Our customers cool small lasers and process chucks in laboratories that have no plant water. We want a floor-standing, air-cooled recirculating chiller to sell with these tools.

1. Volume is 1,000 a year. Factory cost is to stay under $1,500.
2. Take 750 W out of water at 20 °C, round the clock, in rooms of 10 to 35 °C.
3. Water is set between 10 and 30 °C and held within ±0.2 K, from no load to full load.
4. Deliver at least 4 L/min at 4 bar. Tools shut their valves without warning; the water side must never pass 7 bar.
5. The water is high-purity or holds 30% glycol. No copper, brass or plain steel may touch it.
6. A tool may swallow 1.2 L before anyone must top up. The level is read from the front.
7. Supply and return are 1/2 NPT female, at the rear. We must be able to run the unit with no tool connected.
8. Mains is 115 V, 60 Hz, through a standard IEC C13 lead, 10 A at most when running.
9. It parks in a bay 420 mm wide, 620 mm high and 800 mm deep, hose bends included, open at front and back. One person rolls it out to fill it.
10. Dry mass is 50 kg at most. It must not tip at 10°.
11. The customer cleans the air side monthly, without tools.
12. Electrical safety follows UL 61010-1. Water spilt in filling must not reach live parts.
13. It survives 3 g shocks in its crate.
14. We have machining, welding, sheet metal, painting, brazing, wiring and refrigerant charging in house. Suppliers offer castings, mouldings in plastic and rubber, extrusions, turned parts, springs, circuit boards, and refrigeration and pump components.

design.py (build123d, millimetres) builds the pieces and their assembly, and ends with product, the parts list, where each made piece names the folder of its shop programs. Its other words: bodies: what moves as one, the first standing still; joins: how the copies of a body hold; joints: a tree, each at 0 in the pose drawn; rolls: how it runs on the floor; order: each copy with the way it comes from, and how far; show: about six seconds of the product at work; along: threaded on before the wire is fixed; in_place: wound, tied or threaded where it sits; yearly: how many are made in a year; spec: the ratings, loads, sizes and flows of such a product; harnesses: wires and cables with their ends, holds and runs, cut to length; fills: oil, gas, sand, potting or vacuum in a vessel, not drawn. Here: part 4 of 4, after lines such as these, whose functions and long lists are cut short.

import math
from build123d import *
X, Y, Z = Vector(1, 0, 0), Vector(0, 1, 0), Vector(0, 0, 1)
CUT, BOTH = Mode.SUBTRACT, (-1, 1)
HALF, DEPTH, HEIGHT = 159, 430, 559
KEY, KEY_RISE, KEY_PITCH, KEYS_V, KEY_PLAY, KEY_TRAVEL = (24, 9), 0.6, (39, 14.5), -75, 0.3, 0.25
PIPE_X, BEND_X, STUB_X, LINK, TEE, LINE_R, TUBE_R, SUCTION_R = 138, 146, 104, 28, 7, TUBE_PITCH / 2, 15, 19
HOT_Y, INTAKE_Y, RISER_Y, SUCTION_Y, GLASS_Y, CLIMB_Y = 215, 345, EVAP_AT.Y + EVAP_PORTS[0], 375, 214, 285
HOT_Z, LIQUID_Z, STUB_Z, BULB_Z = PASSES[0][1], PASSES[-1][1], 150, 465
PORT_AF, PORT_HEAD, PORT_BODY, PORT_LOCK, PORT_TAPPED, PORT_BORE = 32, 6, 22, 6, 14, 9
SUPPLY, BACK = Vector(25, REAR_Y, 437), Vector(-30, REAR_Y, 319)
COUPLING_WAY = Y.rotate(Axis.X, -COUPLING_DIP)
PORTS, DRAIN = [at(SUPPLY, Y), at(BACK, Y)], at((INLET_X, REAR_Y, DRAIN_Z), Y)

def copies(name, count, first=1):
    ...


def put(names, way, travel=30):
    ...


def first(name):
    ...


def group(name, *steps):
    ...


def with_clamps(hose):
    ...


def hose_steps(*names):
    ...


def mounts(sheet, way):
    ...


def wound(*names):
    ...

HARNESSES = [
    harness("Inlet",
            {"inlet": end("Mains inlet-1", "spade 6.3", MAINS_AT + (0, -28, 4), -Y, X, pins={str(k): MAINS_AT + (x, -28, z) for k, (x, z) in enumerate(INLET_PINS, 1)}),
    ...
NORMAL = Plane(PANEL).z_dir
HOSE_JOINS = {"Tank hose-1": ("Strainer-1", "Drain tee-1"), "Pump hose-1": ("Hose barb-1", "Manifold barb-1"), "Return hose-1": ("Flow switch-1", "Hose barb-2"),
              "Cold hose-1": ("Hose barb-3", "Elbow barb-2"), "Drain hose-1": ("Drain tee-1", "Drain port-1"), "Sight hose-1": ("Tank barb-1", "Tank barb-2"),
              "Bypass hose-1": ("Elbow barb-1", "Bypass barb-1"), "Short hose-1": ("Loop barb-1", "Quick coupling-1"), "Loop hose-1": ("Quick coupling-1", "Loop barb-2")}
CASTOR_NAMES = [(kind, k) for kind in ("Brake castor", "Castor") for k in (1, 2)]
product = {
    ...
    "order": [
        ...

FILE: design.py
        group("bezel", first("Bezel-1"), put("@controller", -NORMAL, 50), put(copies("Board screw", 6), -NORMAL), put("Keypad-1", NORMAL), put("Display filter-1", NORMAL), put("Badge-1", -Y),
              put(copies("Ball stud", 2, 5), Y)),
        group("grille", first("Grille-1"), put(copies("Ball stud", 4), Y)),
        group("top", first("Top cover-1"), put(copies("Hatch nut", 2) + ["Earth tab-3"], -Z)),
        group("left", first("Side panel-1"), put("Earth tab-1", X)), group("right", first("Side panel-2"), put("Earth tab-2", -X)),
        first("Base pan-1"), put(copies("Mount stud", 4) + copies("Foot stud", 6), -Z, 40), put(copies("Castor washer", 4), Z), put("Post-1", Z), put("@post", Z), put(copies("Post screw", 4), -Z),
        *[put([f"{kind} {part}-{k}" for part in ("head", "fork", "wheel")], -Z) for kind, k in CASTOR_NAMES], put(copies("Castor nut", 4), Z),
        group("compressor", first("Compressor-1"), put(copies("Mount grommet", 4), -Z), put(copies("Mount sleeve", 4), -Z)),
        group("pump", first("Pump-1"), *wound("Head lagging-1")), put("Cable grommet-5", Z),
        put("@pump", Z), *[{"put": [f"Foot nut-{k}"], "path": [Z * 16, Y * reach]} for k, reach in enumerate((-70, 130) * 2, 1)], put(["Drain tee-1", "Hose barb-1"], Z),
        put("@compressor", Z, 50), *[{"put": [f"Mount {part}-{k}"], "path": [Z * 12, Y * side * 45]} for part in ("washer", "nut") for k, side in enumerate(BOTH * 2, 1)],
        {"put": ["Receiver drier-1"], "path": [Z * 14, Y * -70]}, put(copies("Foot nut", 2, 5), Z),
        put("@front", Z, 60), put(copies("Base screw", 3), -Y), {"put": ["@deck"], "path": [Y * 12, Z * 240]}, put(copies("Deck screw", 2), -Y), put(copies("Post screw", 4, 5), Z),
        put("@suction", X, 60), put("Liquid line-1", X), put("@pipe set", X, 80),
        *wound(*copies("Clip lining", 2)), *[{"put": [n], "in_place": "opened"} for n in copies("Pipe clip", 2)], put(copies("Clip screw", 2), X),

        *[{"put": [f"{side} pressure switch-1"], "path": [X * -10, Y * aside, X * 120]} for side, aside in (("High", -42), ("Low", 42))],
        *wound("Sensing strap-1", "Suction lagging-1", "Loop lagging-1", "Tee lagging-1", "Feed lagging-1", "Valve lagging-1", "Evaporator lagging-1"),
        put(copies("Hose barb", 2, 2), -X), *wound(*copies("Barb lagging", 2)), put(mounts("Deck", Z), Z), put("Edge guard-2", Y, 10),
        with_clamps("Drain hose-1"), put("@drain hose-1", Y),
        {"put": ["@rear"], "path": [(0, 22, 0), (0, 0, -15), (0, 90, 0)]}, put(copies("Base screw", 3, 4) + copies("Deck screw", 3, 3), Y),
        {"put": ["@tank"], "path": [Z * 14, Y * 55, Z * 220]}, put(copies("Tank strap", 2), Z, 200), put(copies("Strap screw", 4), Z), put("Fill well-1", Z), put("Tank cap-1", Z), put("Strainer-1", -Z),
        *hose_steps("Tank hose-1", "Pump hose-1", "Return hose-1", "Cold hose-1"), {"put": ["Overflow hose-1"], "in_place": "threaded"},
        *wound("Strainer lagging-1", "Intake lagging-1", "Delivery lagging-1", "Return lagging-1", "Cold lagging-1"),
        put("@tray", Z, 220), put(copies("Tray screw", 4), Z), put("Stay screw-1", -Y),
        put("@bezel", -Y, 60), put(copies("Bezel screw", 3), Y, 15), put("Earth nut-2", -Y), put("Earth nut-3", -Z),
        put("@left", -X), put("@right", X), put(copies("Front screw", 4), -Y),
        {"put": ["@top"], "path": [(0, 10, 0), (0, 0, 50)]}, put(copies("Rear screw", 8), Y), put("Fill hatch-1", Z), put(copies("Hatch screw", 2), Z), put("@grille", -Y),
        put("Street tee-1", Y), put("Street tee-2", Y), put("Nipple-1", -Z), put("Relief valve-1", -Z), put("Elbow barb-1", X), put("Bypass barb-1", Z), put(copies("Loop barb", 2), Y),
        *hose_steps("Bypass hose-1", "Short hose-1"), put("Quick coupling-1", COUPLING_WAY), *hose_steps("Loop hose-1")],
    "show": [{"move": {"roll": 150}, "seconds": 1.5}, {"move": {"mains": 16}, "seconds": 0.5}, {"move": {"key 1": KEY_TRAVEL}, "seconds": 0.3}, {"move": {"key 1": 0}, "seconds": 0.2},
             {"light": True, "seconds": 0.5}, {"move": {"fan": 2160}, "seconds": 3, "steady": True}],
    "harnesses": HARNESSES,
    "spec": {"size": [2 * HALF, None, HEIGHT], "grams": 44000, "volts": 115, "watts": 680, "bar": 6.2, "range_c": [5, 35],
             "wetted": ["Tank-1", "Pump-1", "Evaporator-1", "Manifold-1", "Temperature probe-1", "Pressure sensor-1", "Drain plug-1", "Nipple-1", "Relief valve-1",
                        *copies("Tank boss", 2), *copies("Port", 2), *copies("Street tee", 2), *HOSE_JOINS, *sorted({barb for ends in HOSE_JOINS.values() for barb in ends})],
             "mates": [[f"Port-{k}", "1/2 NPT", p.position + Y * PORT_HEAD, Y] for k, p in enumerate(PORTS, 1)],
             "loads": [{"in": "Manifold-1", "bar": 6.2}, {"in": "Hairpin tube-1", "bar": 18}],
             "flows": [{"of": "water", "bar": 6.2, "in": BACK - Y * 15, "out": SUPPLY - Y * 15, "bore": 6},
                       {"of": "R134a", "bar": 18, "in": (STUB_X + 10, HOT_Y, STUB_Z), "out": (STUB_X + 10, INTAKE_Y, STUB_Z)}]},
    "fills": [{"in": "Tank-1", "of": "water", "litres": 3}],
}
